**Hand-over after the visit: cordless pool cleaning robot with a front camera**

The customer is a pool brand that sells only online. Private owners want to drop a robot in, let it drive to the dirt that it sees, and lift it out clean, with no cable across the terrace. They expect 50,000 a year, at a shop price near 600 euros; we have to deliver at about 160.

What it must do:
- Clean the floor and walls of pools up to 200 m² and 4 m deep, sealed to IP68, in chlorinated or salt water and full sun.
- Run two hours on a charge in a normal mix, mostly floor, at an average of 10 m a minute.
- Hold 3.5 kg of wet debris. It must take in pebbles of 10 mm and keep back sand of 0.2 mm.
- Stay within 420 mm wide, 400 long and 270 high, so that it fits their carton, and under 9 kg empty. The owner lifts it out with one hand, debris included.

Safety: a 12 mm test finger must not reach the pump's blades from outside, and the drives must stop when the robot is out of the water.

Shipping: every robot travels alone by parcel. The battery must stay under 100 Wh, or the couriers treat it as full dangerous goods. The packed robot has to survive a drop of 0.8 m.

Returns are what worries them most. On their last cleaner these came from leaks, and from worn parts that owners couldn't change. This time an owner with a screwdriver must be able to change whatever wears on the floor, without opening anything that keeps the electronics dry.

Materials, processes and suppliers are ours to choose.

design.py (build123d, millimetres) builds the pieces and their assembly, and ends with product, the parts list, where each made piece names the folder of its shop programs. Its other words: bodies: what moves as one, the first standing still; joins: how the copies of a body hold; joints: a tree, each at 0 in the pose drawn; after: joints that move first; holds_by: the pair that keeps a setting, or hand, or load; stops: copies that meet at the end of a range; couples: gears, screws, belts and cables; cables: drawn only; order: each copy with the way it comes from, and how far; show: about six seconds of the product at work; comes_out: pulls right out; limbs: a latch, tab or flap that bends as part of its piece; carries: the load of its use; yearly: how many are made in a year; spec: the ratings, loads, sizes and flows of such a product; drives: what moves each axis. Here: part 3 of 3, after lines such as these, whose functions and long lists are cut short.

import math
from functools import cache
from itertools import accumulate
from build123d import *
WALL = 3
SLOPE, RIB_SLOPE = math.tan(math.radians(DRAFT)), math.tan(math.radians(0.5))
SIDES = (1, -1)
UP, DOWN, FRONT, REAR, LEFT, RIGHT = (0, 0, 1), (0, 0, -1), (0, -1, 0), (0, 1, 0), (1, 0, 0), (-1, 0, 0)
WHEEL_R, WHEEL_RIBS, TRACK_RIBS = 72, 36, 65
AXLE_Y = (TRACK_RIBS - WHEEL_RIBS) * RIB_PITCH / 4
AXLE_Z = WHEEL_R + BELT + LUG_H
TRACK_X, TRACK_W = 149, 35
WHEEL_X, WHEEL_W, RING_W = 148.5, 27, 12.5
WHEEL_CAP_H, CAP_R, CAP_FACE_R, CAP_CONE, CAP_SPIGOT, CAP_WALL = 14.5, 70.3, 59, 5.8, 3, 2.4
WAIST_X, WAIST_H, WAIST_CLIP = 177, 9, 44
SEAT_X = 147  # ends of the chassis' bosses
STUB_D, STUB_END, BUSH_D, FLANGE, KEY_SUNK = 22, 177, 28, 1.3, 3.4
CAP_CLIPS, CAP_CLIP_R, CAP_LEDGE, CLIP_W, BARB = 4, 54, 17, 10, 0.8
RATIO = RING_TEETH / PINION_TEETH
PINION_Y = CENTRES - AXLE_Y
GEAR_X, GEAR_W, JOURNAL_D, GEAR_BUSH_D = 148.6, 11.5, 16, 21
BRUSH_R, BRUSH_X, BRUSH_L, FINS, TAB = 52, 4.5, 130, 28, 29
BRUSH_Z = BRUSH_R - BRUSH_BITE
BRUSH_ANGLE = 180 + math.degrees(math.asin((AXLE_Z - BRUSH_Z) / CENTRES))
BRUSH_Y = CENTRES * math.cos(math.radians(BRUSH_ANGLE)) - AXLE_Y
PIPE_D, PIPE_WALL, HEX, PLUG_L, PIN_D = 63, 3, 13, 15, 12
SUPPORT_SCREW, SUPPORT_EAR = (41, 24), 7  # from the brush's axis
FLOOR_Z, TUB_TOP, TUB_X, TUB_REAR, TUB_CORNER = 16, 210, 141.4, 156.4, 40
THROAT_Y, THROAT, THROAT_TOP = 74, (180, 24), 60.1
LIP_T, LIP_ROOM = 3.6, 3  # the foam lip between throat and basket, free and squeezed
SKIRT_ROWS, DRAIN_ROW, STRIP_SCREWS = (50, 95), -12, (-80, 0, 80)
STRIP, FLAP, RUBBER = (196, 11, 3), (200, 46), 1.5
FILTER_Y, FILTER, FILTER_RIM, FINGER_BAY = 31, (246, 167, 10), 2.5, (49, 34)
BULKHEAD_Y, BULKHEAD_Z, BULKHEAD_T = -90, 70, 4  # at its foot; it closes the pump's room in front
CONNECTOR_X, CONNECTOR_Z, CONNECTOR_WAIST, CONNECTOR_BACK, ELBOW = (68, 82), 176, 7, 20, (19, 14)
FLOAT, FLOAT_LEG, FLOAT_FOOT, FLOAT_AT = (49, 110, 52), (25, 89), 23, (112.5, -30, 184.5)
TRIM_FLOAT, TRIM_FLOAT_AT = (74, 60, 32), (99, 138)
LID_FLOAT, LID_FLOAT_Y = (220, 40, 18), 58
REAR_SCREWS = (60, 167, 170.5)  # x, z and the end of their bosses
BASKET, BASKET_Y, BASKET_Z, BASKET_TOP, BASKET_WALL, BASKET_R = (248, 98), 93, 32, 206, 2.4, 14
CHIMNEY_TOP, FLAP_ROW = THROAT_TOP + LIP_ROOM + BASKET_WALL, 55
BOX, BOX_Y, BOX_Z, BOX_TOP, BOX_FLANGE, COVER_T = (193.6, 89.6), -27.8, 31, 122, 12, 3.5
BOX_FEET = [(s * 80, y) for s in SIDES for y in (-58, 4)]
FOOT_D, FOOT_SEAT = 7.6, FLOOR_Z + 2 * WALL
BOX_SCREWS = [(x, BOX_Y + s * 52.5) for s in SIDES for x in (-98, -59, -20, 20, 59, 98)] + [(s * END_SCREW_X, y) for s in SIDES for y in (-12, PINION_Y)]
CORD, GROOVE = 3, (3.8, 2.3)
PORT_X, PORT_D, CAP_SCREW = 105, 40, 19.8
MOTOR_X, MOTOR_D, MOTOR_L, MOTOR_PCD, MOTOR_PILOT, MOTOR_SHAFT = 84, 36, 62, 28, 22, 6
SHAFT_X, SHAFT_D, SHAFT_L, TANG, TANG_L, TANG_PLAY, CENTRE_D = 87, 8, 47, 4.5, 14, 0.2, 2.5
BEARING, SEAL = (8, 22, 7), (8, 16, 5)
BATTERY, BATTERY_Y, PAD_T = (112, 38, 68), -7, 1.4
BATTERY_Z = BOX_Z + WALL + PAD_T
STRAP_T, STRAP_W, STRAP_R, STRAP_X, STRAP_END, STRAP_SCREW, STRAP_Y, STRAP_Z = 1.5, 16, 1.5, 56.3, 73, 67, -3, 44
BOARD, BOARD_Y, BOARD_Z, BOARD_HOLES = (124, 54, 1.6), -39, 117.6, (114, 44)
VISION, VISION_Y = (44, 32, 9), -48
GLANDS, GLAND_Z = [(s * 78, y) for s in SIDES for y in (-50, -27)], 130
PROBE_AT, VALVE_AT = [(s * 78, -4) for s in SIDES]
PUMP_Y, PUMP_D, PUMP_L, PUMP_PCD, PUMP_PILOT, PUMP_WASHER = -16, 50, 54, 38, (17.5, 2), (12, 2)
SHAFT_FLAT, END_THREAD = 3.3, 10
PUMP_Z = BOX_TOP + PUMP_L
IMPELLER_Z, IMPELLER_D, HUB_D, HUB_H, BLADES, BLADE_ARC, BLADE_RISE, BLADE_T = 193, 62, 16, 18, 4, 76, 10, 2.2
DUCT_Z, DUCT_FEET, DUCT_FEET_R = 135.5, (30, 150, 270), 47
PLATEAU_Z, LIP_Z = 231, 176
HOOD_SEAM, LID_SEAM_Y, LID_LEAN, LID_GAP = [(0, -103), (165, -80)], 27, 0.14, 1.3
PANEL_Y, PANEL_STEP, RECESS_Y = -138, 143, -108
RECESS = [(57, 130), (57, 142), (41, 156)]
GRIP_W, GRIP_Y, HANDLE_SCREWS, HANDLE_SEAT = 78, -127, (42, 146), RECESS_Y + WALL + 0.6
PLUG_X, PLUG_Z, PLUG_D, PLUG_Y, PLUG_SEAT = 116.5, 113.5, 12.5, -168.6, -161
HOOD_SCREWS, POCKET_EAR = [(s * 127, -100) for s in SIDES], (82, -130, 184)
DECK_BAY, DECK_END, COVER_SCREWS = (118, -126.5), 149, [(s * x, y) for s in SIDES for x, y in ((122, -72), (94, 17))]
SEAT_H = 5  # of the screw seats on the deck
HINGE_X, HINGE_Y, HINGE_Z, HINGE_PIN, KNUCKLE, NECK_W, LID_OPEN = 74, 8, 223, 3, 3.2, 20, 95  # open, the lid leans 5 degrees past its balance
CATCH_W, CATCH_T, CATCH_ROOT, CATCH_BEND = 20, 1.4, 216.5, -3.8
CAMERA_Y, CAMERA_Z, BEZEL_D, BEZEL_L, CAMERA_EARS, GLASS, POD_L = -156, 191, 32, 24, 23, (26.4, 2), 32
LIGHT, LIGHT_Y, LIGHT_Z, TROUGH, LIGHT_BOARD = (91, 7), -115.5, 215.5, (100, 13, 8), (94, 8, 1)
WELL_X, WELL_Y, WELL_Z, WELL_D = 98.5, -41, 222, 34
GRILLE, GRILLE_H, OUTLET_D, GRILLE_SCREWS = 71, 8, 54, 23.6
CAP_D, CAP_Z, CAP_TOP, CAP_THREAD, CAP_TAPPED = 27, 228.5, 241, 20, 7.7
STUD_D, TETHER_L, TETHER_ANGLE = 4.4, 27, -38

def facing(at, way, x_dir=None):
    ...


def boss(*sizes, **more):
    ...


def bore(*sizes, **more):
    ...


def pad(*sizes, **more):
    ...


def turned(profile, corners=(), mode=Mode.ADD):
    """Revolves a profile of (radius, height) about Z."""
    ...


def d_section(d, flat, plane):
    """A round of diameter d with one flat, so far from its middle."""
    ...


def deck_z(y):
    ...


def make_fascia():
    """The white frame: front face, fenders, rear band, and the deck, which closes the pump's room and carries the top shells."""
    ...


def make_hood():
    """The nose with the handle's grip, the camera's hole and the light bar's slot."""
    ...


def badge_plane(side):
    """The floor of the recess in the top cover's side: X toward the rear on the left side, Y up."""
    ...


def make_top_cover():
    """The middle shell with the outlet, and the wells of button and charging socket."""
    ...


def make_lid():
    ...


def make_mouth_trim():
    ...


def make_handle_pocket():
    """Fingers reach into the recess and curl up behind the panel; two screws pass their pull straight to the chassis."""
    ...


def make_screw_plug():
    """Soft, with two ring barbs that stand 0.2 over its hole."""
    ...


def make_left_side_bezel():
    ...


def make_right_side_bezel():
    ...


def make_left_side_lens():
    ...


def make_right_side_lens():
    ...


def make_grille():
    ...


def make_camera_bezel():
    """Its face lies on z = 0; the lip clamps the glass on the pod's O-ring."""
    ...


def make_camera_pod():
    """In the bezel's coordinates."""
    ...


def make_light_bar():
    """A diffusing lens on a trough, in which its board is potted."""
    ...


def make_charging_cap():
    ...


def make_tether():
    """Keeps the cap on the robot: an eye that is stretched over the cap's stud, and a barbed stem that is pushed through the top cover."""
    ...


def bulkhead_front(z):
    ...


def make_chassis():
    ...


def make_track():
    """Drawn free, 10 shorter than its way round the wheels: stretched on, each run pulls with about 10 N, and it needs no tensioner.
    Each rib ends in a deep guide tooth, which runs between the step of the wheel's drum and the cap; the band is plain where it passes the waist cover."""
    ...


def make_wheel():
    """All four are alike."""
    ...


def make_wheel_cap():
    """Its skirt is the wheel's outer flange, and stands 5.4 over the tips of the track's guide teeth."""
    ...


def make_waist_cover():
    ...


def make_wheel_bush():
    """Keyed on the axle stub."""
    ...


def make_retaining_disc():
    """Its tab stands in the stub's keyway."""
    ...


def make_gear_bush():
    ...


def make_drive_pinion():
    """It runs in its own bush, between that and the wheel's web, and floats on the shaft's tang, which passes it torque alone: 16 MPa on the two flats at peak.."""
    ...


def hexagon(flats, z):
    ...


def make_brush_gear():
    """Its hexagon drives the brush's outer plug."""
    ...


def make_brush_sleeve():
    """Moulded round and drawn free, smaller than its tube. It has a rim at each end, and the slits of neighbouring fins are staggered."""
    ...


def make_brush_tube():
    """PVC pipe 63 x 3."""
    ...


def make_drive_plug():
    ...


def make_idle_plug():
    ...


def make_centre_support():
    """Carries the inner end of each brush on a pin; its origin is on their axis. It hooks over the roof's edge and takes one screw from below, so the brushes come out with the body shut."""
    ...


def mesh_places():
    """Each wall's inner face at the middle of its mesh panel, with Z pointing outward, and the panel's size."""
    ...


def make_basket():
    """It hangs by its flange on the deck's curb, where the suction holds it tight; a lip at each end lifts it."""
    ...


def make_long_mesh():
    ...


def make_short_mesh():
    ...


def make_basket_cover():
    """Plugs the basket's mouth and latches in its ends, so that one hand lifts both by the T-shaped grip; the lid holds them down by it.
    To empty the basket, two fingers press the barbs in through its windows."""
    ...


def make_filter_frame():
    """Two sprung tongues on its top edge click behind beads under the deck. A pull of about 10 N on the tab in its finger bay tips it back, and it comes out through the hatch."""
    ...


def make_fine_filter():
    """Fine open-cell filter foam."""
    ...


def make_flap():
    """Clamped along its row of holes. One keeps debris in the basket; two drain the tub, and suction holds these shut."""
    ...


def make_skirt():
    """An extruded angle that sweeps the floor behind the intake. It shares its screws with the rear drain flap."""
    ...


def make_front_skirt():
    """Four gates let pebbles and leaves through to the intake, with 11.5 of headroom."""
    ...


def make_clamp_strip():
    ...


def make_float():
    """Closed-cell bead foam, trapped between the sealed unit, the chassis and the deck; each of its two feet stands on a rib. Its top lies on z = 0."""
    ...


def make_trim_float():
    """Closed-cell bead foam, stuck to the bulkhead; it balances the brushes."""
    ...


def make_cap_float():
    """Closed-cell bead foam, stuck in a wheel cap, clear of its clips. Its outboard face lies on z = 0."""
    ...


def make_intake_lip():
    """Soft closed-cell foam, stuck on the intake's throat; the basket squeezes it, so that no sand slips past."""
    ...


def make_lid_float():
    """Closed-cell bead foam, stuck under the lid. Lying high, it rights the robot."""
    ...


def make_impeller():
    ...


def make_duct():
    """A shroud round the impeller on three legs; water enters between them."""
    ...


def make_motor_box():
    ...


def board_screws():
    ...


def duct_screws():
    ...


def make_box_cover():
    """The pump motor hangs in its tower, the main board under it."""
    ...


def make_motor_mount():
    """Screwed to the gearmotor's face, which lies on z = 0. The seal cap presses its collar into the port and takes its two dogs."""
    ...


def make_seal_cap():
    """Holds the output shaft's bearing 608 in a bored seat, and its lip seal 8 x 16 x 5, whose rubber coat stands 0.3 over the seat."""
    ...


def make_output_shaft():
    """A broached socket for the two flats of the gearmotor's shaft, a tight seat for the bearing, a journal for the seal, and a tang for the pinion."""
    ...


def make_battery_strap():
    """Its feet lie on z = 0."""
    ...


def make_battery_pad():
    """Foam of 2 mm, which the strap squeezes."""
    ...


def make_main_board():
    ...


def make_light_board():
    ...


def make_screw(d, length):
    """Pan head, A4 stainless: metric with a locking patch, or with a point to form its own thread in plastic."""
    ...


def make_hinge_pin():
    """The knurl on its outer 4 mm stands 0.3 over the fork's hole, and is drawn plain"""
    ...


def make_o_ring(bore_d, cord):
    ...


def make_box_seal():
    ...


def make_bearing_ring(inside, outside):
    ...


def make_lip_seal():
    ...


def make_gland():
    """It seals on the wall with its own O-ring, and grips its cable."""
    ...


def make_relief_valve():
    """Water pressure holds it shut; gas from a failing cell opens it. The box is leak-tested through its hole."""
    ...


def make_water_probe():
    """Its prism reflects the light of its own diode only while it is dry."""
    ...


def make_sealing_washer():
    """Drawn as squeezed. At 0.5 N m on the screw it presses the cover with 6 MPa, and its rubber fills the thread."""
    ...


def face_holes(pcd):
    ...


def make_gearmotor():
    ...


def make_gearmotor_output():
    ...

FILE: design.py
def make_pump_motor():
    r, pilot_r, high = PUMP_D / 2, PUMP_PILOT[0] / 2, PUMP_PILOT[1]
    with BuildPart() as part:
        turned([(0, high), (pilot_r - 0.3, high), (pilot_r, high - 0.3), (pilot_r, 0), (r - 1, 0), (r, -1), (r, -8), (r - 0.6, -8), (r - 0.6, 10 - PUMP_L), (r, 10 - PUMP_L), (r, 1 - PUMP_L), (r - 1, -PUMP_L), (0, -PUMP_L)])
        bore((0, 0, high), DOWN, SHAFT_D + 0.04, 44 + high, draft=0)
        with Locations(face_holes(PUMP_PCD)):
            bore((0, 0, 0), DOWN, 4, 8, draft=0)
    return part.part


PUMP_SHAFT = IMPELLER_Z + HUB_H - WALL - PUMP_Z


def make_pump_shaft():
    with BuildPart() as part:
        boss((0, 0, -44), UP, SHAFT_D, 44 + IMPELLER_Z - PUMP_Z, draft=0)
        extrude(d_section(SHAFT_D, SHAFT_FLAT, Plane.XY.offset(IMPELLER_Z - PUMP_Z)), HUB_H - WALL)
        turned([(SHAFT_D / 2 - 0.5, PUMP_SHAFT), (SHAFT_D / 2 + 0.5, PUMP_SHAFT), (SHAFT_D / 2 + 0.5, PUMP_SHAFT - 2)], mode=Mode.SUBTRACT)  # leads the seals on
        bore((0, 0, PUMP_SHAFT), DOWN, 4, END_THREAD, draft=0)
    return part.part


def make_battery():
    """Twelve cells 18 x 65 stand in two rows between end plates, in a shrink sleeve."""
    w, d, h = BATTERY
    with BuildPart() as part:
        with BuildSketch():
            with GridLocations((w - 19) / 5, d - 19, 6, 2):
                Circle(9.4)
            Rectangle(w - 12, d - 12)
        extrude(amount=h)
        for z in (0, h - 4):
            pad((0, 0, z), UP, (w, d), 4, radius=9, draft=0)
    return part.part


def make_vision_module():
    """On an aluminium spreader, which is bonded to the box's water-cooled floor."""
    w, d, h = VISION
    with BuildPart() as part:
        pad((0, 0, 0), UP, (w, d), 4.6, radius=2, draft=0)
        pad((0, 0, 4.6), UP, (16, 16), 2, draft=0)
        for s in SIDES:
            pad((s * (w / 2 - 3), 0, 4.6), UP, (6, 12), h - 4.6, draft=0)
    return part.part


def make_camera():
    """In the bezel's coordinates. Its lens has the thread M12 x 0.5."""
    front = -2.5 - GLASS[1] - 0.2
    with BuildPart() as part:
        turned([(0, front - 0.3), (3.5, front - 1), (4.5, front), (7, front), (7, front - 4), (6, front - 4), (6, front - 9), (8.95, front - 9), (8.95, 1 - POD_L), (0, 1 - POD_L)])
    return part.part


def make_glass():
    with BuildPart() as part:
        boss((0, 0, 0), DOWN, *GLASS, draft=0)
    return part.part


def make_button():
    """A piezo switch has no plunger, and answers to a tap, not to the water's steady pressure."""
    with BuildPart() as part:
        turned([(0, 1.6), (7, 1.6), (7, 1.2), (8.2, 1.2), (8.2, 2), (10, 2), (11, 1), (11, 0), (9.5, 0), (9.5, -14), (8.5, -14), (8.5, -24), (0, -24)])
    return part.part


def make_socket():
    collar = CAP_Z - WELL_Z
    with BuildPart() as part:
        turned([(0, 5), (8, 5), (8, collar + 5.4), (CAP_THREAD / 2, collar + 5.4), (CAP_THREAD / 2, collar), (14.5, collar), (15.5, collar - 1), (15.5, 0), (8, 0), (8, -12), (7, -12), (7, -22), (0, -22)])
        with PolarLocations(16, 24):
            bore((0, 0, 1), UP, 2.4, collar, draft=0)
        with PolarLocations(5.2, 2):
            boss((0, 0, 5), UP, 2, 6, draft=0)
    return part.part


def make_panel_nut(d):
    with BuildPart() as part:
        extrude(hexagon(d + 3, 0), 3)
        bore((0, 0, 0), UP, d, 3, draft=0)
    return part.part


def make_lead_socket():
    """On a lead of the sealed unit. Its square waist sits in a notch of the bulkhead, and Z points to the front."""
    with BuildPart() as part:
        turned([(0, -CONNECTOR_BACK), (3.2, -CONNECTOR_BACK), (5, -12), (5, -1.3), (0, -1.3)])
        pad((0, 0, -1.3), UP, (CONNECTOR_WAIST, CONNECTOR_WAIST), 2.6, draft=0)
        boss((0, 0, 1.3), UP, 11, 2.7, draft=0)
    return part.part


def make_lead_plug():
    """An angled snap-in plug on a lead of the upper body."""
    with BuildPart() as part:
        turned([(0, 4), (5, 4), (5, 12), (4.4, 12), (4.4, ELBOW[0] + 4.4), (0, ELBOW[0] + 4.4)])
        boss((0, 0, ELBOW[0]), REAR, 7.6, ELBOW[1], draft=3)
    return part.part


POTTING_H, LIGHT_LEAD_X = 3, 40


def make_potting():
    """Fills the light bar's trough under its board."""
    w, d, h = TROUGH
    with BuildPart() as part:
        pad((0, 0, -h), UP, (w - 4, d - 4), POTTING_H, radius=1)
        bore((LIGHT_LEAD_X, 0, -h), UP, 3.5, POTTING_H, draft=0)
    return part.part


# ---- Places


def at(point, way=UP, x_dir=None):
    return facing(point, way, x_dir).location


def outboard(side, x, y, z, angle=0):
    """On an axis across the robot; angle runs from the rear toward the top."""
    return at((side * x, y, z), (side, 0, 0), Vector(REAR).rotate(Axis.X, angle))


def in_mesh(angle):
    """How a pinion stands that lies at this angle in the wheel's ring."""
    return angle * (1 - RATIO)


def drive_axis(side, x, angle=0):
    return outboard(side, x, PINION_Y, AXLE_Z, angle)


def brush_axis(side, x):
    return outboard(side, x, BRUSH_Y, BRUSH_Z, in_mesh(BRUSH_ANGLE))


def axles(x, angle=0, rear=0):
    """Left front, left rear, right front, right rear; the rear ones are turned so much further."""
    return [outboard(s, x, y, AXLE_Z, angle + more) for s in SIDES for y, more in ((-AXLE_Y, 0), (AXLE_Y, rear))]


CAMERA = at((0, CAMERA_Y, CAMERA_Z), FRONT)
PUMP = Pos(0, PUMP_Y, 0)
SOCKET, BUTTON = (Pos(s * WELL_X, WELL_Y, 0) for s in SIDES)
LIGHT_BAR = Pos(0, LIGHT_Y, LIGHT_Z)
FILTER_AT = at((0, FILTER_Y, FLOOR_Z + WALL), (0, 1, RIB_SLOPE), (-1, 0, 0)) * Pos(0, FILTER[1] / 2)
CONNECTORS = [at((s * x, BULKHEAD_Y, CONNECTOR_Z), FRONT) for s in SIDES for x in CONNECTOR_X]
FRONT_SKIRT, INTAKE_FLAP = at((0, SKIRT_ROWS[0], FLOOR_Z), DOWN), at((0, FLAP_ROW, CHIMNEY_TOP))
REAR_DRAIN, PUMP_DRAIN = (at((0, y, FLOOR_Z), DOWN, (-1, 0, 0)) for y in (SKIRT_ROWS[1], DRAIN_ROW))
REAR_SKIRT = REAR_DRAIN * Pos(0, 0, RUBBER)
RUBBERS = [FRONT_SKIRT, REAR_SKIRT, PUMP_DRAIN, INTAKE_FLAP]  # each lies under a clamp strip
HALF_RIB = 180 / WHEEL_RIBS
PUMP_ROOF = PUMP_Z + COVER_T

if __name__ == "__main__":
    wheel, wheel_cap, wheel_bush, disc, track, waist = make_wheel(), make_wheel_cap(), make_wheel_bush(), make_retaining_disc(), make_track(), make_waist_cover()
    gear_bush, pinion, brush_gear, sleeve, tube = make_gear_bush(), make_drive_pinion(), make_brush_gear(), make_brush_sleeve(), make_brush_tube()
    drive_plug, idle_plug, mount, seal_cap, shaft = make_drive_plug(), make_idle_plug(), make_motor_mount(), make_seal_cap(), make_output_shaft()
    washer, flap, strip, foam, battery_pad, plug = make_sealing_washer(), make_flap(), make_clamp_strip(), make_float(), make_battery_pad(), make_screw_plug()
    gearmotor, output, lip_seal, gland, pin = make_gearmotor(), make_gearmotor_output(), make_lip_seal(), make_gland(), make_hinge_pin()
    inner_ring, outer_ring = make_bearing_ring(BEARING[0], 12.5), make_bearing_ring(13, BEARING[1])
    long_mesh, short_mesh, trim_float, lead_socket, lead_plug = make_long_mesh(), make_short_mesh(), make_trim_float(), make_lead_socket(), make_lead_plug()
    cap_float = make_cap_float()
    assembly = Compound(children=[
        make_chassis(),  # Chassis-1
        make_fascia(),  # Fascia-1
        make_hood(),  # Hood-1
        make_top_cover(),  # Top cover-1
        make_lid(),  # Lid-1
        make_mouth_trim(),  # Mouth trim-1
        make_handle_pocket(),  # Handle pocket-1
        *[at((s * PLUG_X, PLUG_Y, PLUG_Z), FRONT) * plug for s in SIDES],  # Screw plug
        badge_plane(1).location * make_left_side_bezel(),  # Left side bezel-1
        badge_plane(-1).location * make_right_side_bezel(),  # Right side bezel-1
        badge_plane(1).location * make_left_side_lens(),  # Left side lens-1
        badge_plane(-1).location * make_right_side_lens(),  # Right side lens-1
        PUMP * Pos(0, 0, PLATEAU_Z) * make_grille(),  # Grille-1
        *[at((s * HINGE_X - NECK_W / 2 - 4, HINGE_Y, HINGE_Z), LEFT) * pin for s in SIDES],  # Hinge pin
        CAMERA * make_camera_bezel(),  # Camera bezel-1
        CAMERA * make_camera_pod(),  # Camera pod-1
        CAMERA * make_camera(),  # Camera-1
        CAMERA * Pos(0, 0, -2.5) * make_glass(),  # Camera window-1
        CAMERA * Pos(0, 0, -2.5 - GLASS[1] - 0.575) * make_o_ring(21, 1.5),  # Window O-ring-1
        LIGHT_BAR * make_light_bar(),  # Light bar-1
        LIGHT_BAR * Pos(0, 0, POTTING_H - TROUGH[2]) * make_light_board(),  # Light board-1
        LIGHT_BAR * make_potting(),  # Potting-1
        BUTTON * Pos(0, 0, WELL_Z) * make_button(),  # Button-1
        BUTTON * Pos(0, 0, WELL_Z - WALL - 3) * make_panel_nut(19),  # Button nut-1
        SOCKET * Pos(0, 0, WELL_Z) * make_socket(),  # Charging socket-1
        SOCKET * Pos(0, 0, WELL_Z - WALL - 3) * make_panel_nut(16),  # Socket nut-1
        SOCKET * Pos(0, 0, CAP_Z + 0.6) * make_o_ring(CAP_THREAD, 1.5),  # Cap O-ring-1
        SOCKET * Pos(0, 0, CAP_Z) * make_charging_cap(),  # Charging cap-1
        SOCKET * Pos(0, 0, CAP_TOP) * Rot(0, 0, TETHER_ANGLE) * make_tether(),  # Tether-1
        *[outboard(s, TRACK_X, 0, AXLE_Z) * track for s in SIDES],  # Track
        *[place * wheel for place in axles(WHEEL_X, rear=HALF_RIB)],  # Wheel
        *[place * wheel_cap for place in axles(WHEEL_X + WHEEL_W, 180 / CAP_CLIPS, HALF_RIB)],  # Wheel cap
        *[place * cap_float for place in axles(WHEEL_X + WHEEL_W + WHEEL_CAP_H - CAP_WALL)],  # Cap float
        *[place * wheel_bush for place in axles(SEAT_X)],  # Wheel bush
        *[place * disc for place in axles(STUB_END)],  # Retaining disc
        *[outboard(s, WAIST_X, 0, AXLE_Z, 90 - 90 * s) * waist for s in SIDES],  # Waist cover
        *[outboard(s, SEAT_X, y, z) * gear_bush for s in SIDES for y, z in ((PINION_Y, AXLE_Z), (BRUSH_Y, BRUSH_Z))],  # Gear bush
        *[drive_axis(s, GEAR_X) * pinion for s in SIDES],  # Drive pinion
        *[brush_axis(s, GEAR_X) * brush_gear for s in SIDES],  # Brush gear
        *[brush_axis(s, BRUSH_X) * sleeve for s in SIDES],  # Brush sleeve
        *[brush_axis(s, BRUSH_X + WALL) * tube for s in SIDES],  # Brush tube
        *[brush_axis(s, BRUSH_X + BRUSH_L) * drive_plug for s in SIDES],  # Drive plug
        *[brush_axis(s, BRUSH_X) * Rot(180, 0, 0) * idle_plug for s in SIDES],  # Idle plug
        Pos(0, BRUSH_Y, BRUSH_Z) * make_centre_support(),  # Centre support-1
        FRONT_SKIRT * make_front_skirt(),  # Front skirt-1
        REAR_SKIRT * make_skirt(),  # Skirt-1
        *[place * flap for place in (REAR_DRAIN, INTAKE_FLAP, PUMP_DRAIN)],  # Flap
        *[place * Pos(0, 0, RUBBER) * strip for place in RUBBERS],  # Clamp strip
        *[at((s * FLOAT_AT[0], *FLOAT_AT[1:]), UP, (s, 0, 0)) * foam for s in SIDES],  # Float
        *[at((s * TRIM_FLOAT_AT[0], bulkhead_front(TRIM_FLOAT_AT[1]), TRIM_FLOAT_AT[1]), (0, -1, RIB_SLOPE)) * trim_float for s in SIDES],  # Trim float
        at((0, LID_FLOAT_Y, PLATEAU_Z - WALL), DOWN) * make_lid_float(),  # Lid float-1
        Pos(0, THROAT_Y, THROAT_TOP - (LIP_T - LIP_ROOM) / 2) * make_intake_lip(),  # Intake lip-1
        CONNECTORS[0] * lead_socket,  # Light lead socket-1
        CONNECTORS[0] * lead_plug,  # Light lead plug-1
        CONNECTORS[1] * lead_socket,  # Charging lead socket-1
        CONNECTORS[1] * lead_plug,  # Charging lead plug-1
        CONNECTORS[2] * lead_socket,  # Camera lead socket-1
        CONNECTORS[2] * lead_plug,  # Camera lead plug-1
        CONNECTORS[3] * lead_socket,  # Button lead socket-1
        CONNECTORS[3] * lead_plug,  # Button lead plug-1
        make_basket(),  # Basket-1
        *[place * long_mesh for place, size in mesh_places()[:2]],  # Long mesh
        *[place * short_mesh for place, size in mesh_places()[2:]],  # Short mesh
        Pos(0, BASKET_Y, BASKET_TOP) * make_basket_cover(),  # Basket cover-1
        FILTER_AT * make_filter_frame(),  # Filter frame-1
        FILTER_AT * Pos(0, 0, 2) * make_fine_filter(),  # Fine filter-1
        make_motor_box(),  # Motor box-1
        Pos(0, 0, BOX_TOP - GROOVE[1] / 2) * make_box_seal(),  # Box seal-1
        make_box_cover(),  # Box cover-1
        *[drive_axis(s, MOTOR_X) * gearmotor for s in SIDES],  # Gearmotor
        *[drive_axis(s, MOTOR_X) * output for s in SIDES],  # Gearmotor output
        *[drive_axis(s, MOTOR_X) * mount for s in SIDES],  # Motor mount
        *[drive_axis(s, SHAFT_X) * shaft for s in SIDES],  # Output shaft
        *[drive_axis(s, PORT_X - BEARING[2]) * inner_ring for s in SIDES],  # Bearing inner ring
        *[drive_axis(s, PORT_X - BEARING[2]) * outer_ring for s in SIDES],  # Bearing outer ring
        *[drive_axis(s, PORT_X) * seal_cap for s in SIDES],  # Seal cap
        *[drive_axis(s, PORT_X - 2) * make_o_ring(PORT_D - 0.5, 2) for s in SIDES],  # Port O-ring
        *[drive_axis(s, PORT_X + WALL) * lip_seal for s in SIDES],  # Lip seal
        *[PUMP * Pos(0, 0, PUMP_ROOF + k * SEAL[2]) * lip_seal for k in (0, 1)],  # Lip seal
        PUMP * Pos(0, 0, PUMP_Z) * make_pump_motor(),  # Pump motor-1
        PUMP * Pos(0, 0, PUMP_Z) * make_pump_shaft(),  # Pump shaft-1
        *[PUMP * Pos(x, y, PUMP_ROOF) * washer for x, y in face_holes(PUMP_PCD)],  # Sealing washer
        PUMP * Pos(0, 0, IMPELLER_Z) * make_impeller(),  # Impeller-1
        PUMP * Pos(0, 0, DUCT_Z) * make_duct(),  # Duct-1
        *[Pos(x, y, GLAND_Z) * gland for x, y in GLANDS],  # Gland
        CAMERA * Pos(0, 0, -POD_L - 8) * Rot(180, 0, 0) * gland,  # Gland-5
        Pos(*PROBE_AT, GLAND_Z) * make_water_probe(),  # Water probe-1
        Pos(*VALVE_AT, GLAND_Z) * make_relief_valve(),  # Relief valve-1
        Pos(0, BATTERY_Y, BATTERY_Z) * make_battery(),  # Battery-1
        *[Pos(0, STRAP_Y, z - (2 - PAD_T) / 2) * battery_pad for z in (BATTERY_Z - PAD_T, BATTERY_Z + BATTERY[2])],  # Battery pad
        Pos(0, STRAP_Y, STRAP_Z) * make_battery_strap(),  # Battery strap-1
        Pos(0, VISION_Y, BOX_Z + WALL) * make_vision_module(),  # Vision module-1
        Pos(0, BOARD_Y, BOARD_Z) * Rot(0, 180, 0) * make_main_board(),  # Main board-1
        *[place * make_screw(4.2, 16) for place in axles(STUB_END + WALL)],  # Axle screw
        PUMP * Pos(0, 0, IMPELLER_Z + HUB_H) * make_screw(4, 10),  # Shaft screw-1
        *[PUMP * Pos(x, y, PUMP_ROOF + PUMP_WASHER[1]) * make_screw(4, 12) for x, y in face_holes(PUMP_PCD)],  # Pump screw
        *[drive_axis(s, MOTOR_X + WALL) * Pos(x, y) * make_screw(3, 8) for s in SIDES for x, y in face_holes(MOTOR_PCD)],  # Motor screw
        *[drive_axis(s, PORT_X + WALL) * Pos(k * CAP_SCREW, m * CAP_SCREW) * make_screw(2.9, 9.5) for s in SIDES for k in SIDES for m in SIDES],  # Seal cap screw
        *[Pos(x, y, BOX_TOP + COVER_T) * make_screw(3.5, 13) for x, y in BOX_SCREWS],  # Box screw
        *[at((x, y, FOOT_SEAT - WALL), DOWN) * make_screw(3.5, 13) for x, y in BOX_FEET],  # Foot screw
        *[Pos(x, y, DUCT_Z + WALL) * make_screw(3.5, 13) for x, y in duct_screws()],  # Duct screw
        *[at((x, y, BOARD_Z - BOARD[2]), DOWN) * make_screw(2.9, 9.5) for x, y in board_screws()],  # Board screw
        *[Pos(s * STRAP_SCREW, STRAP_Y, STRAP_Z + STRAP_T) * make_screw(2.9, 9.5) for s in SIDES],  # Strap screw
        *[place * Pos(x, 0, RUBBER + STRIP[2]) * make_screw(2.9, 13) for place in RUBBERS for x in STRIP_SCREWS],  # Strip screw
        at((0, BRUSH_Y + SUPPORT_SCREW[0], BRUSH_Z + SUPPORT_SCREW[1] - SUPPORT_EAR), DOWN) * make_screw(2.9, 16),  # Support screw-1
        *[at((s * HANDLE_SCREWS[0], RECESS_Y, HANDLE_SCREWS[1]), FRONT) * make_screw(3.5, 13) for s in SIDES],  # Handle screw
        *[brush_axis(s, BRUSH_X + BRUSH_L - PLUG_L + 2 * WALL) * make_screw(3.5, 13) for s in SIDES],  # Brush screw
        *[at((s * PLUG_X, PLUG_SEAT, PLUG_Z), FRONT) * make_screw(3.5, 13) for s in SIDES],  # Fascia screw
        *[at((s * REAR_SCREWS[0], REAR_SCREWS[2] + 2.6, REAR_SCREWS[1]), REAR) * make_screw(3.5, 13) for s in SIDES],  # Fascia screw
        *[at((s * POCKET_EAR[0], POCKET_EAR[1] + WALL, POCKET_EAR[2]), REAR) * make_screw(3.5, 13) for s in SIDES],  # Pocket screw
        *[at((x, y, deck_z(y) + SEAT_H - WALL), DOWN) * make_screw(3.5, 13) for x, y in COVER_SCREWS + HOOD_SCREWS],  # Cover screw
        *[at((s * CAMERA_EARS, CAMERA_Y + BEZEL_L + 5, CAMERA_Z), REAR) * make_screw(2.9, 16) for s in SIDES],  # Camera screw
        *[at((k * GRILLE_SCREWS, PUMP_Y + m * GRILLE_SCREWS, PLATEAU_Z - WALL), DOWN) * make_screw(2.2, 9.5) for k in SIDES for m in SIDES],  # Grille screw
    ])


def copies(name, *numbers):
    """Names of a piece's copies: from the first number to the second, or with one number."""
    return [f"{name}-{k}" for k in (range(1, numbers[0] + 1) if len(numbers) == 1 else range(numbers[0], numbers[1] + 1))]


def put(names, way=None, travel=30, **more):
    step = {"put": [names] if isinstance(names, str) else names, **more}
    return {**step, "from": list(way), "travel": travel} if way else step


def made(name, material, finish, **more):
    return {name: {"folder": name.lower().replace(" ", "_"), "material": material, "finish": finish, **more}}


def thread(d, pitch, start, end, male=False):
    return {"male": male, "d": d, "pitch": pitch, "from": list(start), "to": list(end)}


WHITE, BLACK, GREY, TEAL, SILVER = "#f1f1ef plastic", "#1d1d1f plastic", "#38393c plastic", "#12d9c4 plastic", "#b4b6b9 plastic"
NATURAL, TYRE, STAINLESS = "#e9e6da plastic", "black rubber", "stainless steel 316"
GEARMOTOR = "brushless gear motor 36 mm, 12 V 14 W, 51:1, 110 rpm, 0.7 N m, shaft 6 with two flats, with driver and Hall pulse output"
PUMP_MOTOR = "brushless motor 50 mm, 12 V 45 W, 2800 rpm, 0.15 N m, with driver, two bearings 608 and a 316 shaft"
LEADS = {"Light": "6 poles, 1.5 A", "Charging": "3 poles, 4 A", "Camera": "5 poles, B-coded, shielded", "Button": "4 poles, 4 A"}  # no plug fits another's socket

SCREWS = {
    "TAPPING 4.2x16": ["Axle"],
    "TAPPING 3.5x13": ["Box", "Foot", "Duct", "Brush", "Fascia", "Pocket", "Cover"],
    "TAPPING 2.9x16": ["Camera", "Support"],
    "TAPPING 2.9x13": ["Strip"],
    "TAPPING 2.9x9.5": ["Seal cap", "Board", "Strap"],
    "TAPPING 2.2x9.5": ["Grille"],
    "ISO7045 M4x12": ["Pump"],
    "ISO7045 M4x10": ["Shaft"],
    "ISO7045 M3x8": ["Motor"],
}
HANDS = (("left", 1, 1), ("right", -1, 2))  # name, side, number of its copies


def cartridge(name, s, n):
    """The bearing is pressed on its shaft by the inner ring, and with it into the cap by the outer; the socket then only slides onto the gearmotor."""
    out = (s, 0, 0)
    return [
        {"group": f"{name} seal cap", "steps": [
            put(f"Output shaft-{n}"), put([f"Bearing outer ring-{n}", f"Bearing inner ring-{n}"], out, 45), put(f"Seal cap-{n}", out, 45), put(f"Lip seal-{n}", out), put(f"Port O-ring-{n}", (-s, 0, 0))]},
        {"group": f"{name} drive", "steps": [
            put([f"Gearmotor-{n}", f"Gearmotor output-{n}"]), put(f"Motor mount-{n}", out), put(copies("Motor screw", 4 * n - 3, 4 * n), out), put(f"@{name} seal cap", out)]},
    ]


def brush(name, s, n):
    return {"group": f"{name} brush", "steps": [put(f"Brush tube-{n}"), put(f"Drive plug-{n}", (s, 0, 0)), put(f"Idle plug-{n}", (-s, 0, 0)), put(f"Brush sleeve-{n}", (s, 0, 0), 140)]}


def running_gear(s, n):
    out = (s, 0, 0)
    pair = lambda piece: copies(piece, 2 * n - 1, 2 * n)
    return [
        put(pair("Gear bush"), out, 45), put([f"Drive pinion-{n}", f"Brush gear-{n}"], out, 65), put(f"Brush screw-{n}", out, 70),
        put(pair("Wheel bush"), out, 40), put(pair("Wheel"), out, 45), put(pair("Retaining disc"), out), put(pair("Axle screw"), out),
        put(f"Track-{n}", out, 45), *[put(f"@{cap}", out, 40) for cap in pair("cap")], put(f"Waist cover-{n}", out, 60),
    ]


def cable(d, colour, *points):
    return {"d": d, "finish": f"{colour} rubber", "through": [["frame", list(point), list(way)] for point, way in points]}


def through_gland(k):
    x, y = GLANDS[k]
    return [((x, y, GLAND_Z + 24), DOWN), ((x, y, BOX_TOP), DOWN)]


def into_plug(x):
    y, z = BULKHEAD_Y - ELBOW[0], CONNECTOR_Z + ELBOW[1]
    return [((x, y + 13, z + 13), FRONT), ((x, y, z), DOWN)]


def lower_loop(s):
    """The lead of the button or the charging socket, on the deck."""
    turns = [((s * WELL_X, -15, 202), REAR), ((s * 86, -2, 201), (-s, 0, 0)), ((s * 62, -2, 200), (-s, 0, 0)), ((s * 48, -16, 199), FRONT), ((s * 48, -44, 198), FRONT)]
    return [*turns, *into_plug(s * CONNECTOR_X[1])]


def upper_loop(s):
    """The lead of the light bar or the camera, over the other."""
    return [((s * 56, -32, 208), (s * 0.4, 1, 0)), ((s * 70, -22, 209), (s, 0, 0)), ((s * 82, -34, 209), FRONT), *into_plug(s * CONNECTOR_X[0])]


def battery_wire(colour, k):
    """Along the pack's top, round a loop beyond its end, and back to its socket. Black and red are twin wires."""
    x, z, end = 5 * k - 14, 110.4 + 2.4 * k, BATTERY_SOCKET_X + 6 * (k - 1)
    return cable(2.2, colour, ((x, 10, BATTERY_Z + BATTERY[2]), UP), ((x - 7 - 2.4 * k, 10, z), RIGHT), ((-78, 10, z), RIGHT), ((-85.5, 2.5, z), FRONT), ((-78, -5, z), LEFT),
                 ((end - 9, -5, z), LEFT), ((end, -14, (z + SOCKET_Z) / 2), FRONT), ((end, BOARD_REAR - 4, SOCKET_Z), FRONT))


def gearmotor_lead(s):
    """It hangs in a loop between the two motors."""
    x, y = s * 10, PINION_Y
    return cable(3.5, "black", ((s * (MOTOR_X - MOTOR_L), y + 4, AXLE_Z + 6), (-s, 0, 0)), ((x, y + 4, AXLE_Z - 6), DOWN), ((x, y + 4, 58), DOWN), ((x, y - 7.5, 46.5), FRONT), ((x, y - 19, 58), UP),
                 ((x, y - 19, 66), UP), ((s * TRACK_SOCKET_X, y, SOCKET_Z - 4), UP), ((s * TRACK_SOCKET_X, y, SOCKET_Z), UP))


def coil(x, y, top):
    """A turn and a half beside the battery, by quarters."""
    spokes = [Vector(0, -13, 0).rotate(Axis.Z, 90 * k) for k in range(1, 8)]
    return [((round(x + spoke.X), round(y + spoke.Y), top - 6 * k), (round(-spoke.Y), round(spoke.X), -4)) for k, spoke in enumerate(spokes)]


def from_socket(x, k):
    """From a connector's back to where the lead bends down into gland k."""
    start = BULKHEAD_Y + CONNECTOR_BACK
    return [((x, y, CONNECTOR_Z), REAR) for y in sorted({start, GLANDS[k][1] - 20})]


def to_board_edge(k):
    x, y = GLANDS[k]
    inward = (-math.copysign(1, x), 0, 0)
    return [*through_gland(k), ((math.copysign(BOARD[0] / 2 + 4, x), y, SOCKET_Z), inward), ((math.copysign(BOARD[0] / 2 - 5, x), y, SOCKET_Z), inward)]


# Sockets of the main board, whose parts face down
SOCKET_Z, BOARD_REAR = BOARD_Z - BOARD[2] - 4.5, BOARD_Y + BOARD[1] / 2 - 6
BATTERY_SOCKET_X, PUMP_SOCKET_X, PROBE_SOCKET_X, TRACK_SOCKET_X, VISION_SOCKET = -39, 10, 46, 7, (-4, -61)

product = {
    "name": "Cordless pool cleaning robot with camera",
    "yearly": 50000,
    "pieces": {
        **made("Chassis", "ABS", BLACK),
        **made("Fascia", "ASA", WHITE), **made("Hood", "ASA", WHITE), **made("Top cover", "ASA", WHITE), **made("Lid", "ASA", WHITE),
        **made("Mouth trim", "ASA", TEAL), **made("Handle pocket", "ASA", "#2b2b31 plastic"), **made("Screw plug", "TPE", "#dcdcdc plastic"),
        **made("Left side bezel", "ASA", BLACK), **made("Right side bezel", "ASA", BLACK), **made("Left side lens", "PC", TEAL), **made("Right side lens", "PC", TEAL),
        **made("Grille", "ASA", SILVER), **made("Camera bezel", "ASA", SILVER), **made("Camera pod", "PC", BLACK),
        **made("Light bar", "PC", "#9fdcff plastic"), **made("Light board", "FR4", "green"),
        **made("Charging cap", "PC", "#a9abad plastic", threads=[thread(CAP_THREAD, 1.5, (0, 0, 1.2), (0, 0, CAP_TAPPED))]), **made("Tether", "TPE", "#8b8d90 plastic"),
        **made("Track", "rubber EPDM", TYRE), **made("Wheel", "PP-GF30", BLACK), **made("Wheel cap", "ASA", "#2c2c2e plastic"), **made("Waist cover", "ASA", "#2c2c2e plastic"),
        **made("Wheel bush", "acetal (POM)", NATURAL), **made("Retaining disc", "acetal (POM)", NATURAL), **made("Gear bush", "HDPE", NATURAL),
        **made("Drive pinion", "acetal (POM)", NATURAL), **made("Brush gear", "acetal (POM)", NATURAL),
        **made("Brush sleeve", "rubber EPDM", "#3c3c3e rubber"), **made("Brush tube", "PVC", GREY), **made("Drive plug", "PVC", BLACK), **made("Idle plug", "PVC", BLACK),
        **made("Centre support", "acetal (POM)", BLACK),
        **made("Skirt", "rubber EPDM", TYRE), **made("Front skirt", "rubber EPDM", TYRE), **made("Flap", "rubber EPDM", TYRE), **made("Clamp strip", "ABS", BLACK),
        **made("Float", "foam", "#d8dde2 foam"), **made("Trim float", "foam", "#d8dde2 foam"), **made("Lid float", "foam", "#d8dde2 foam"),
        **made("Cap float", "foam", "#d8dde2 foam"), **made("Intake lip", "foam", "black foam"),
        **made("Basket", "PP", "#8d9196 plastic"), **made("Basket cover", "PP", "#8d9196 plastic"), **made("Long mesh", "fabric", "white fabric"), **made("Short mesh", "fabric", "white fabric"),
        **made("Filter frame", "ABS", GREY), **made("Fine filter", "foam", "#3f7fd0 foam"),
        **made("Motor box", "PC-ABS", GREY), **made("Box cover", "PC-ABS", GREY), **made("Motor mount", "PP-GF30", BLACK), **made("Seal cap", "PP-GF30", BLACK),
        **made("Output shaft", STAINLESS, STAINLESS),
        **made("Impeller", "PP-GF30", BLACK), **made("Duct", "PP-GF30", BLACK),
        **made("Battery strap", "stainless steel 304", "stainless steel 304"), **made("Battery pad", "foam", "black foam"), **made("Main board", "FR4", "green"),
        "Gearmotor": {"bought": GEARMOTOR, "material": "steel", "finish": "zinc steel", "grams": 340, "threads": [thread(3, 0.5, (x, y, 0), (x, y, -6.5)) for x, y in face_holes(MOTOR_PCD)]},
        "Gearmotor output": {"bought": GEARMOTOR, "material": "steel", "finish": "steel", "grams": 5},
        "Pump motor": {"bought": PUMP_MOTOR, "material": "steel", "finish": "zinc steel", "grams": 470, "threads": [thread(4, 0.7, (x, y, 0), (x, y, -8)) for x, y in face_holes(PUMP_PCD)]},
        "Pump shaft": {"bought": PUMP_MOTOR, "material": STAINLESS, "finish": STAINLESS, "grams": 29, "threads": [thread(4, 0.7, (0, 0, PUMP_SHAFT), (0, 0, PUMP_SHAFT - END_THREAD))]},
        "Battery": {"bought": "lithium-ion battery pack 3S4P 18650, 10.8 V 9.2 Ah, with protection board and thermistor", "finish": "#2f6fc4 plastic", "grams": 620},
        "Vision module": {"bought": "vision processor module 5 V 1.5 W, with USB host and heat spreader", "finish": "#1f5a37 plastic", "grams": 25},
        "Camera": {"bought": "USB camera module 18 mm, 2 MP, 5 V 0.6 W, M12 wide-angle lens", "finish": "#191533 plastic", "grams": 14},
        "Camera window": {"bought": "glass disc 26.4 x 2, edges ground", "material": "glass", "finish": "clear", "grams": 3},
        "Button": {"bought": "piezo push button switch 19 mm IP68, prolonged pulse, with 5 V ring light and potted lead", "material": STAINLESS, "finish": STAINLESS, "grams": 22, "threads": [thread(19, 1, (0, 0, 0), (0, 0, -14), True)]},
        "Button nut": {"bought": "panel nut M19x1", "material": STAINLESS, "finish": STAINLESS, "grams": 3, "threads": [thread(19, 1, (0, 0, 0), (0, 0, 3))]},
        "Charging socket": {"bought": "two-pole panel socket IP68, 12.6 V 5 A, with potted lead", "material": "PC", "finish": "#77797c plastic", "grams": 16, "threads": [thread(16, 1, (0, 0, 0), (0, 0, -12), True), thread(CAP_THREAD, 1.5, (0, 0, CAP_Z - WELL_Z), (0, 0, CAP_Z - WELL_Z + 5.4), True)]},
        "Socket nut": {"bought": "panel nut M16x1", "material": STAINLESS, "finish": STAINLESS, "grams": 3, "threads": [thread(16, 1, (0, 0, 0), (0, 0, 3))]},
        "Potting": {"bought": "polyurethane potting resin", "material": "resin", "finish": "white plastic", "grams": 4},
        "Lip seal": {"bought": "radial shaft seal 8 x 16 x 5, FKM, stainless spring", "material": "rubber FKM", "finish": "#6b3a28 rubber", "grams": 2},
        "Box seal": {"bought": "O-ring 175 x 3, EPDM, laid in the groove", "material": "rubber EPDM", "finish": TYRE, "grams": 5},
        **{f"{name} O-ring": {"bought": f"ORING {size}", "material": "rubber EPDM"} for name, size in (("Window", "21x1.5"), ("Cap", "20x1.5"), ("Port", "39.5x2"))},
        "Sealing washer": {"bought": "bonded sealing washer M4, 12 x 2, A4 with an EPDM face", "material": STAINLESS, "finish": STAINLESS, "grams": 0.9},
        "Relief valve": {"bought": "pressure relief valve M12x1.5, IP68, opens at 0.3 bar, with O-ring", "material": "PA6", "finish": BLACK, "grams": 3, "threads": [thread(12, 1.5, (0, 0, 0), (0, 0, -8), True)]},
        "Water probe": {"bought": "optical liquid level switch M12x1.5, IP68, 3.3 V, with O-ring and lead", "material": "PPSU", "finish": "clear", "grams": 5, "threads": [thread(12, 1.5, (0, 0, 0), (0, 0, -8), True)]},
        "Bearing inner ring": {"bought": "BEARING 608"}, "Bearing outer ring": {"bought": "BEARING 608"},
        "Gland": {"bought": "GLAND M12"},
        **{f"{name} lead {half}": {"bought": f"in-line snap-in connector M8, IP68, {poles}, with moulded-on leads", "material": "TPU", "finish": BLACK, "grams": grams} for name, poles in LEADS.items() for half, grams in (("socket", 4), ("plug", 5))},
        "Hinge pin": {"bought": "knurled pin 3 x 28, straight knurl at one end", "material": STAINLESS, "finish": STAINLESS, "grams": 1.6},
        "Handle screw": {"bought": "TAPPING 3.5x13", "material": STAINLESS, "finish": "blackened steel"},
        **{f"{name} screw": {"bought": size, "material": STAINLESS, "finish": STAINLESS} for size, names in SCREWS.items() for name in names},
    },
    "bodies": {
        "frame": ["Chassis-1"],
        **{f"{name} front wheel": [f"Wheel-{2 * n - 1}", f"Wheel cap-{2 * n - 1}", f"Cap float-{2 * n - 1}"] for name, s, n in HANDS},
        **{f"{name} rear wheel": [f"Wheel-{2 * n}", f"Wheel cap-{2 * n}", f"Cap float-{2 * n}"] for name, s, n in HANDS},
        **{f"{name} pinion": [f"{piece}-{n}" for piece in ("Output shaft", "Gearmotor output", "Bearing inner ring", "Drive pinion")] for name, s, n in HANDS},
        **{f"{name} brush": [f"{piece}-{n}" for piece in ("Brush gear", "Brush sleeve", "Brush tube", "Drive plug", "Idle plug", "Brush screw")] for name, s, n in HANDS},
        "impeller": ["Impeller-1", "Pump shaft-1", "Shaft screw-1"],
        "lid": ["Lid-1", "Lid float-1"],
        "basket": ["Basket-1", "Basket cover-1", *copies("Long mesh", 2), *copies("Short mesh", 2), "Flap-2", "Clamp strip-4", *copies("Strip screw", 10, 12)],
    },
    "joins": [
        ["Mouth trim-1", "Handle pocket-1", "weld"], ["Tether-1", "Top cover-1", "snap"],
        ["Tether-1", "Charging cap-1", "press"],  # its eye lies behind the stud's bead and swivels there
        *[[f"Screw plug-{n}", "Fascia-1", "press"] for n in (1, 2)],
        *[[f"Hinge pin-{n}", "Fascia-1", "press"] for n in (1, 2)],
        *[[f"{hand} side {piece}-1", "Top cover-1", "glue"] for hand in ("Left", "Right") for piece in ("bezel", "lens")],
        ["Light bar-1", "Hood-1", "glue"], ["Potting-1", "Light bar-1", "glue"], ["Light board-1", "Potting-1", "glue"],
        ["Camera-1", "Camera pod-1", "glue"],
        *[[f"Wheel cap-{n}", f"Wheel-{n}", "snap"] for n in (1, 2, 3, 4)],
        *[[f"Cap float-{n}", f"Wheel cap-{n}", "glue"] for n in (1, 2, 3, 4)],
        *[[f"Waist cover-{n}", "Chassis-1", "snap"] for n in (1, 2)],
        *[[f"{piece} plug-{n}", f"Brush tube-{n}", "glue"] for piece in ("Drive", "Idle") for n in (1, 2)],
        *[[f"Brush sleeve-{n}", f"Brush tube-{n}", "press"] for n in (1, 2)],
        *[[f"Trim float-{n}", "Chassis-1", "glue"] for n in (1, 2)], ["Lid float-1", "Lid-1", "glue"], ["Intake lip-1", "Chassis-1", "glue"],
        *[[f"Float-{n}", "Chassis-1", "rests"] for n in (1, 2)],  # in water they rise by 0.5 and bear on the deck
        *[[f"{size} mesh-{n}", "Basket-1", "overmould"] for size in ("Long", "Short") for n in (1, 2)],
        ["Basket cover-1", "Basket-1", "snap"], ["Fine filter-1", "Filter frame-1", "glue"], ["Filter frame-1", "Chassis-1", "rests"],
        *[[f"Lip seal-{n}", f"Seal cap-{n}", "press"] for n in (1, 2)],
        *[[f"Lip seal-{n}", "Box cover-1", "press"] for n in (3, 4)],
        *[[f"Bearing outer ring-{n}", f"Seal cap-{n}", "press"] for n in (1, 2)],
        *[[f"Bearing inner ring-{n}", f"Output shaft-{n}", "press"] for n in (1, 2)],
        ["Vision module-1", "Motor box-1", "glue"], ["Battery pad-1", "Motor box-1", "glue"], ["Battery pad-2", "Battery-1", "glue"],
    ],
    "joints": [
        *[{"name": f"{name} {joint}", "type": "hinge", "on": "frame", "moves": f"{name} {body}", "at": [s * x, y, z], "axis": [1, 0, 0]}
          for name, s, n in HANDS
          for joint, body, x, y, z in (("track", "front wheel", WHEEL_X + RING_W, -AXLE_Y, AXLE_Z), ("idler", "rear wheel", WHEEL_X + RING_W, AXLE_Y, AXLE_Z), ("pinion", "pinion", PORT_X, PINION_Y, AXLE_Z), ("brush", "brush", BRUSH_X + BRUSH_L / 2, BRUSH_Y, BRUSH_Z))],
        {"name": "pump", "type": "hinge", "on": "frame", "moves": "impeller", "at": [0, PUMP_Y, PUMP_Z], "axis": [0, 0, 1]},
        {"name": "lid", "type": "hinge", "on": "frame", "moves": "lid", "at": [0, HINGE_Y, HINGE_Z], "axis": [1, 0, 0], "range": [0, LID_OPEN], "after": {"catch": CATCH_BEND}, "holds_by": "hand"},
        {"name": "basket", "type": "slide", "on": "frame", "moves": "basket", "at": [0, BASKET_Y, BASKET_TOP], "axis": [0, 0, 1], "range": [0, 175], "after": {"catch": CATCH_BEND, "lid": LID_OPEN}, "comes_out": True, "holds_by": "hand"},
    ],
    "limbs": [
        {"name": "catch", "of": "Lid-1", "box": [[-CATCH_W / 2 - 1, DECK_END - 4, 190], [CATCH_W / 2 + 1, DECK_END + 2, CATCH_ROOT - 0.5]], "at": [0, DECK_END - 1, CATCH_ROOT - 0.5], "axis": [1, 0, 0], "range": [CATCH_BEND, 0]},
        # The drain flaps bend likewise, under the water's weight when the robot is lifted, and are drawn shut
        {"name": "intake flap", "of": "Flap-2", "box": [[-FLAP[0] / 2 - 1, STRIP[1] / 2 + 2, -1], [FLAP[0] / 2 + 1, FLAP[1], RUBBER + 1]], "at": [0, FLAP_ROW + STRIP[1] / 2 + 2, CHIMNEY_TOP + RUBBER], "axis": [1, 0, 0], "range": [0, 70]},
    ],
    "stops": [
        {"joint": "lid", "at": 0, "between": ["Lid-1", "Fascia-1"]},
        {"joint": "lid", "at": LID_OPEN, "between": ["Lid-1", "Top cover-1"]},
        {"joint": "basket", "at": 0, "between": ["Basket-1", "Fascia-1"]},
    ],
    "couples": [couple for name, s, n in HANDS for couple in (
        {"follows": f"{name} pinion", "drive": f"{name} track", "ratio": RATIO, "between": [f"Drive pinion-{n}", f"Wheel-{2 * n - 1}"]},
        {"follows": f"{name} brush", "drive": f"{name} track", "ratio": RATIO, "between": [f"Brush gear-{n}", f"Wheel-{2 * n - 1}"]},
        {"follows": f"{name} idler", "drive": f"{name} track", "between": [f"Wheel-{2 * n}", f"Wheel-{2 * n - 1}"], "belt": f"Track-{n}"})],
    "drives": [
        *[{"joint": f"{name} track", "by": [f"Gearmotor-{n}", f"Gearmotor output-{n}"], "rated": 2.4, "peak": 6, "speed": 148} for name, s, n in HANDS],
        {"joint": "pump", "by": ["Pump motor-1", "Pump shaft-1"], "rated": 0.15, "peak": 0.3, "speed": 15100},
    ],
    # Supply rails, all from the main board:
    #   Battery, 10.8 V (9 to 12.6), 4.2 A on average and 16 A with all drives at peak, through J1 (two contacts of 10 A and two wires of 1 mm2 a pole, and the thermistor),
    #     a fuse of 20 A, which only a short opens, and a shunt, by which the controller cuts the drives after half a second over 10 A. 9.2 Ah last 2.2 hours.
    #   Charger, 12.6 V, 3 A, through the charging socket and J6. It wakes the controller and locks the motor rail off. The transistors Q5 and Q6 pass it to the pack
    #     without a diode's drop, only while the thermistor reads 0 to 45 C; otherwise they keep the socket's pins dead.
    #   Motor rail, 10.8 V, 15.2 A peak, behind the transistors Q1 and Q7, by which the controller cuts all drives at a press of the button, on overcurrent, and while the water probe is dry:
    #     pump motor with its own driver, 4.6 A on a wall, 2.6 A on the floor, 9.2 A peak, on J2 (supply and ground in 1 mm2, speed command, pulse);
    #     each gearmotor with its own driver, 0.5 A in water, 1.2 A rated, 3 A peak, on J3 and J4 (supply, ground, speed command, direction, Hall pulse).
    #   5 V, 1 A, from a step-down converter, which the button on J8 or the charger starts and the controller holds on:
    #     vision module on J5, which feeds the camera by USB; light bar on J7; the button's ring on J8.
    #   3.3 V, 0.3 A, from the 5 V: controller with radio, inertial sensor, current monitor, and the water probe on J10.
    # Each lead between the box and its cover, and each of the upper body's four, lies in a loop that lets them part by 100.
    "cables": [
        *[battery_wire(colour, k) for k, colour in enumerate(("black", "white", "red"))],
        *[cable(2.2, colour, ((x, 3, PUMP_Z - PUMP_L), DOWN), ((x, -8, SOCKET_Z), FRONT), ((x, BOARD_REAR, SOCKET_Z), FRONT)) for colour, x in zip(("red", "black", "white"), (PUMP_SOCKET_X + k for k in (-6, -2, 4)))],
        *[gearmotor_lead(s) for s in SIDES],
        cable(3, "grey", ((VISION[0] / 2 - 3, VISION_Y, BOX_Z + WALL + VISION[2]), UP), ((30, VISION_Y - 2, 53), LEFT), ((60, VISION_Y - 3, 53), LEFT), ((70, -41, 53), REAR), ((60, -31, 53), RIGHT),
              ((11, -31, 53), RIGHT), ((0, -32, 64), UP), ((*VISION_SOCKET, SOCKET_Z), UP)),
        cable(2.5, "grey", ((*PROBE_AT, BOX_TOP), DOWN), ((PROBE_AT[0] - 10.5, PROBE_AT[1], SOCKET_Z), RIGHT), ((PROBE_SOCKET_X + 9, PROBE_AT[1], SOCKET_Z), RIGHT), ((PROBE_SOCKET_X, PROBE_AT[1] - 9, SOCKET_Z), FRONT), ((PROBE_SOCKET_X, BOARD_REAR, SOCKET_Z), FRONT)),
        cable(3.5, "black", ((LIGHT_LEAD_X, LIGHT_Y, LIGHT_Z - TROUGH[2] + POTTING_H), DOWN), ((LIGHT_LEAD_X, LIGHT_Y + 14, 196), REAR), ((LIGHT_LEAD_X, -74, 198), REAR), *upper_loop(1)),
        *[cable(3.5, "black", ((s * WELL_X, WELL_Y + r, 203), REAR), *lower_loop(s)) for s, r in zip(SIDES, (7, 8.5))],
        cable(3.5, "black", ((0, CAMERA_Y + POD_L - 1, CAMERA_Z), REAR), ((0, CAMERA_Y + POD_L + 32, CAMERA_Z), REAR), ((-25, -66, 201), (-0.8, 0.6, 0.2)), *upper_loop(-1)),
        *[cable(3.5, "black", *from_socket(x, k), *to_board_edge(k)) for k, x in enumerate((*CONNECTOR_X, -CONNECTOR_X[1]))],
        cable(3.5, "black", *from_socket(-CONNECTOR_X[0], 3), *through_gland(3), *coil(-76, -7, 100),
              ((-86, -30, 54), (0.2, -1, -0.3)), ((-62, VISION_Y, 44), (1, 0, -0.15)), ((-VISION[0] / 2, VISION_Y, BOX_Z + WALL + 7), LEFT)),
    ],
    "order": [
        *[group for hand in HANDS for group in cartridge(*hand)],
        {"group": "box cover", "steps": [
            put("Box cover-1"), put(["Pump motor-1", "Pump shaft-1"], DOWN, 100), put(copies("Sealing washer", 4), UP, 35), put(copies("Pump screw", 4), UP, 50),
            put("Lip seal-3", UP, 35), put("Lip seal-4", UP, 35),  # over a thin sleeve that covers the shaft's flat
            put(copies("Gland", 4), UP), put(["Water probe-1", "Relief valve-1"], UP),
            put("Main board-1", DOWN), put(copies("Board screw", 4), DOWN)]},
        {"group": "sealed unit", "steps": [
            put("Motor box-1"), put(["Battery pad-1", "Vision module-1"], UP, 100), put("Battery-1", UP, 100), put("Battery pad-2", UP), put("Battery strap-1", UP, 90), put(copies("Strap screw", 2), UP, 100),
            *[step for name, s, n in HANDS for step in (put(f"@{name} drive", (s, 0, 0), 95), put(copies("Seal cap screw", 4 * n - 3, 4 * n), (s, 0, 0), 45))],
            # The leads are plugged in with the cover held 100 over the box, and fold into their loops as it comes down
            put("Box seal-1", UP), put("@box cover", UP, 100), put(copies("Box screw", len(BOX_SCREWS)), UP, 100),
            put("Impeller-1", UP), put("Shaft screw-1", UP), put("Duct-1", UP, 90), put(copies("Duct screw", 3), UP, 110)]},
        *[brush(*hand) for hand in HANDS],
        *[{"group": f"cap-{k}", "steps": [put(f"Wheel cap-{k}"), put(f"Cap float-{k}", (-s, 0, 0))]} for name, s, n in HANDS for k in (2 * n - 1, 2 * n)],
        {"group": "brushes", "steps": [put("Centre support-1"), *[put(f"@{name} brush", (s, 0, 0)) for name, s, n in HANDS]]},
        {"group": "basket", "steps": [
            put("Basket-1"), put("Long mesh-1", REAR), put("Long mesh-2", FRONT), put("Short mesh-1", (-1, 0, 0)), put("Short mesh-2", LEFT),
            put("Flap-2", UP, 150), put("Clamp strip-4", UP, 150), put(copies("Strip screw", 10, 12), UP, 160), put("Basket cover-1", UP)]},
        {"group": "fine filter", "steps": [put("Filter frame-1"), put("Fine filter-1", REAR)]},
        {"group": "camera", "steps": [put("Camera pod-1"), put("Gland-5", REAR), put("Camera-1", FRONT, 40), put("Window O-ring-1", FRONT), put("Camera window-1", FRONT), put("Camera bezel-1", FRONT, 40)]},
        {"group": "light", "steps": [put("Light bar-1"), put("Light board-1", DOWN), put("Potting-1", in_place="poured")]},
        {"group": "mouth", "steps": [put("Handle pocket-1"), put("Mouth trim-1", FRONT)]},
        {"group": "hood", "steps": [put("Hood-1"), put("@light", DOWN, 60), put("@camera", REAR, 80), put(copies("Camera screw", 2), REAR, 80), put("@mouth", REAR, 90), put(copies("Pocket screw", 2), REAR, 60)]},
        *[{"group": f"{name} insert", "steps": [put(f"{name.title()} side lens-1"), put(f"{name.title()} side bezel-1", badge_plane(s).z_dir)]} for name, s, n in HANDS],
        {"group": "top cover", "steps": [
            put("Top cover-1"), put(["Grille-1", "Button-1", "Charging socket-1"], UP, 40), put([*copies("Grille screw", 4), "Button nut-1", "Socket nut-1"], DOWN, 55),
            *[put(f"@{name} insert", (s, 0, 0)) for name, s, n in HANDS],
            put("Cap O-ring-1", UP), put("Charging cap-1", UP), put("Tether-1", UP)]},
        {"group": "lid", "steps": [put("Lid-1"), put("Lid float-1", DOWN)]},
        {"group": "upper body", "steps": [
            put("Fascia-1"), put("@basket", UP, 180),  # the basket goes in last of all, with the lid open
            put("@lid", UP, 50), *[put(f"Hinge pin-{n}", (s, 0, 0)) for name, s, n in HANDS],
            put("@top cover", (0, -LID_LEAN, 1), 60), put("@hood", path=[[0, -12, 0], [0, 0, 120]]), put(copies("Cover screw", 6), DOWN, 40)]},
        put("Chassis-1"), put(copies("Trim float", 2), FRONT, 70), put("Intake lip-1", UP, 190),
        put("@sealed unit", UP, 190), put(copies("Foot screw", 4), DOWN),
        put(["Front skirt-1", "Flap-1", "Flap-3"], DOWN), put("Skirt-1", DOWN), put(copies("Clamp strip", 3), DOWN), put(copies("Strip screw", 9), DOWN),
        put(copies("Float", 2), UP, 90),
        put("@brushes", FRONT, 110), put("Support screw-1", DOWN, 75),
        *[step for name, s, n in HANDS for step in running_gear(s, n)],
        put("@fine filter", UP, 190),
        # With the upper body held 100 over the chassis, each of its leads is plugged together from the open front and laid in its notch
        *[put([f"{name} lead socket-1", f"{name} lead plug-1"], UP) for name in LEADS],
        put("@upper body", UP, 190), put(copies("Handle screw", 2), FRONT, 65), put(copies("Fascia screw", 2), FRONT), put(copies("Fascia screw", 3, 4), REAR), put(copies("Screw plug", 2), FRONT),
    ],
    "show": [
        {"move": {"pump": 1080, "intake flap": 60}, "seconds": 1},
        {"move": {"left track": 240, "right track": 240, "pump": 3960}, "seconds": 2, "steady": True},
        {"move": {"left track": 150, "right track": 330, "pump": 5400}, "seconds": 1, "steady": True},
        {"move": {"intake flap": 0, "catch": CATCH_BEND}, "seconds": 0.3},
        {"move": {"lid": LID_OPEN}, "seconds": 0.9},
        {"move": {"basket": 150}, "seconds": 1},
    ],
    "carries": [{"on": ["Basket-1"], "newtons": 35}],  # full of wet debris
    "spec": {
        "size": [380, 358, 245], "grams": 8000,
        "volts": 10.8, "watts": 45, "ip": 68, "run_hours": 2,  # the mean of a run
        "flows": [{"of": "water", "bar": 0.06, "in": [0, THROAT_Y, FLOOR_Z + 4], "out": [0, PUMP_Y, PLATEAU_Z - 8], "open": {"intake flap": 60}}],
        "loads": [
            {"on": "Handle pocket-1", "newtons": 110, "way": [0, -0.85, 0.5], "at": [0, GRIP_Y - 2, RECESS[2][1] + 1.5]},  # it hangs by its grip while it still drains
            {"in": "Motor box-1", "bar": 0.4},  # 4 m of water, which press from outside
        ],
    },
}
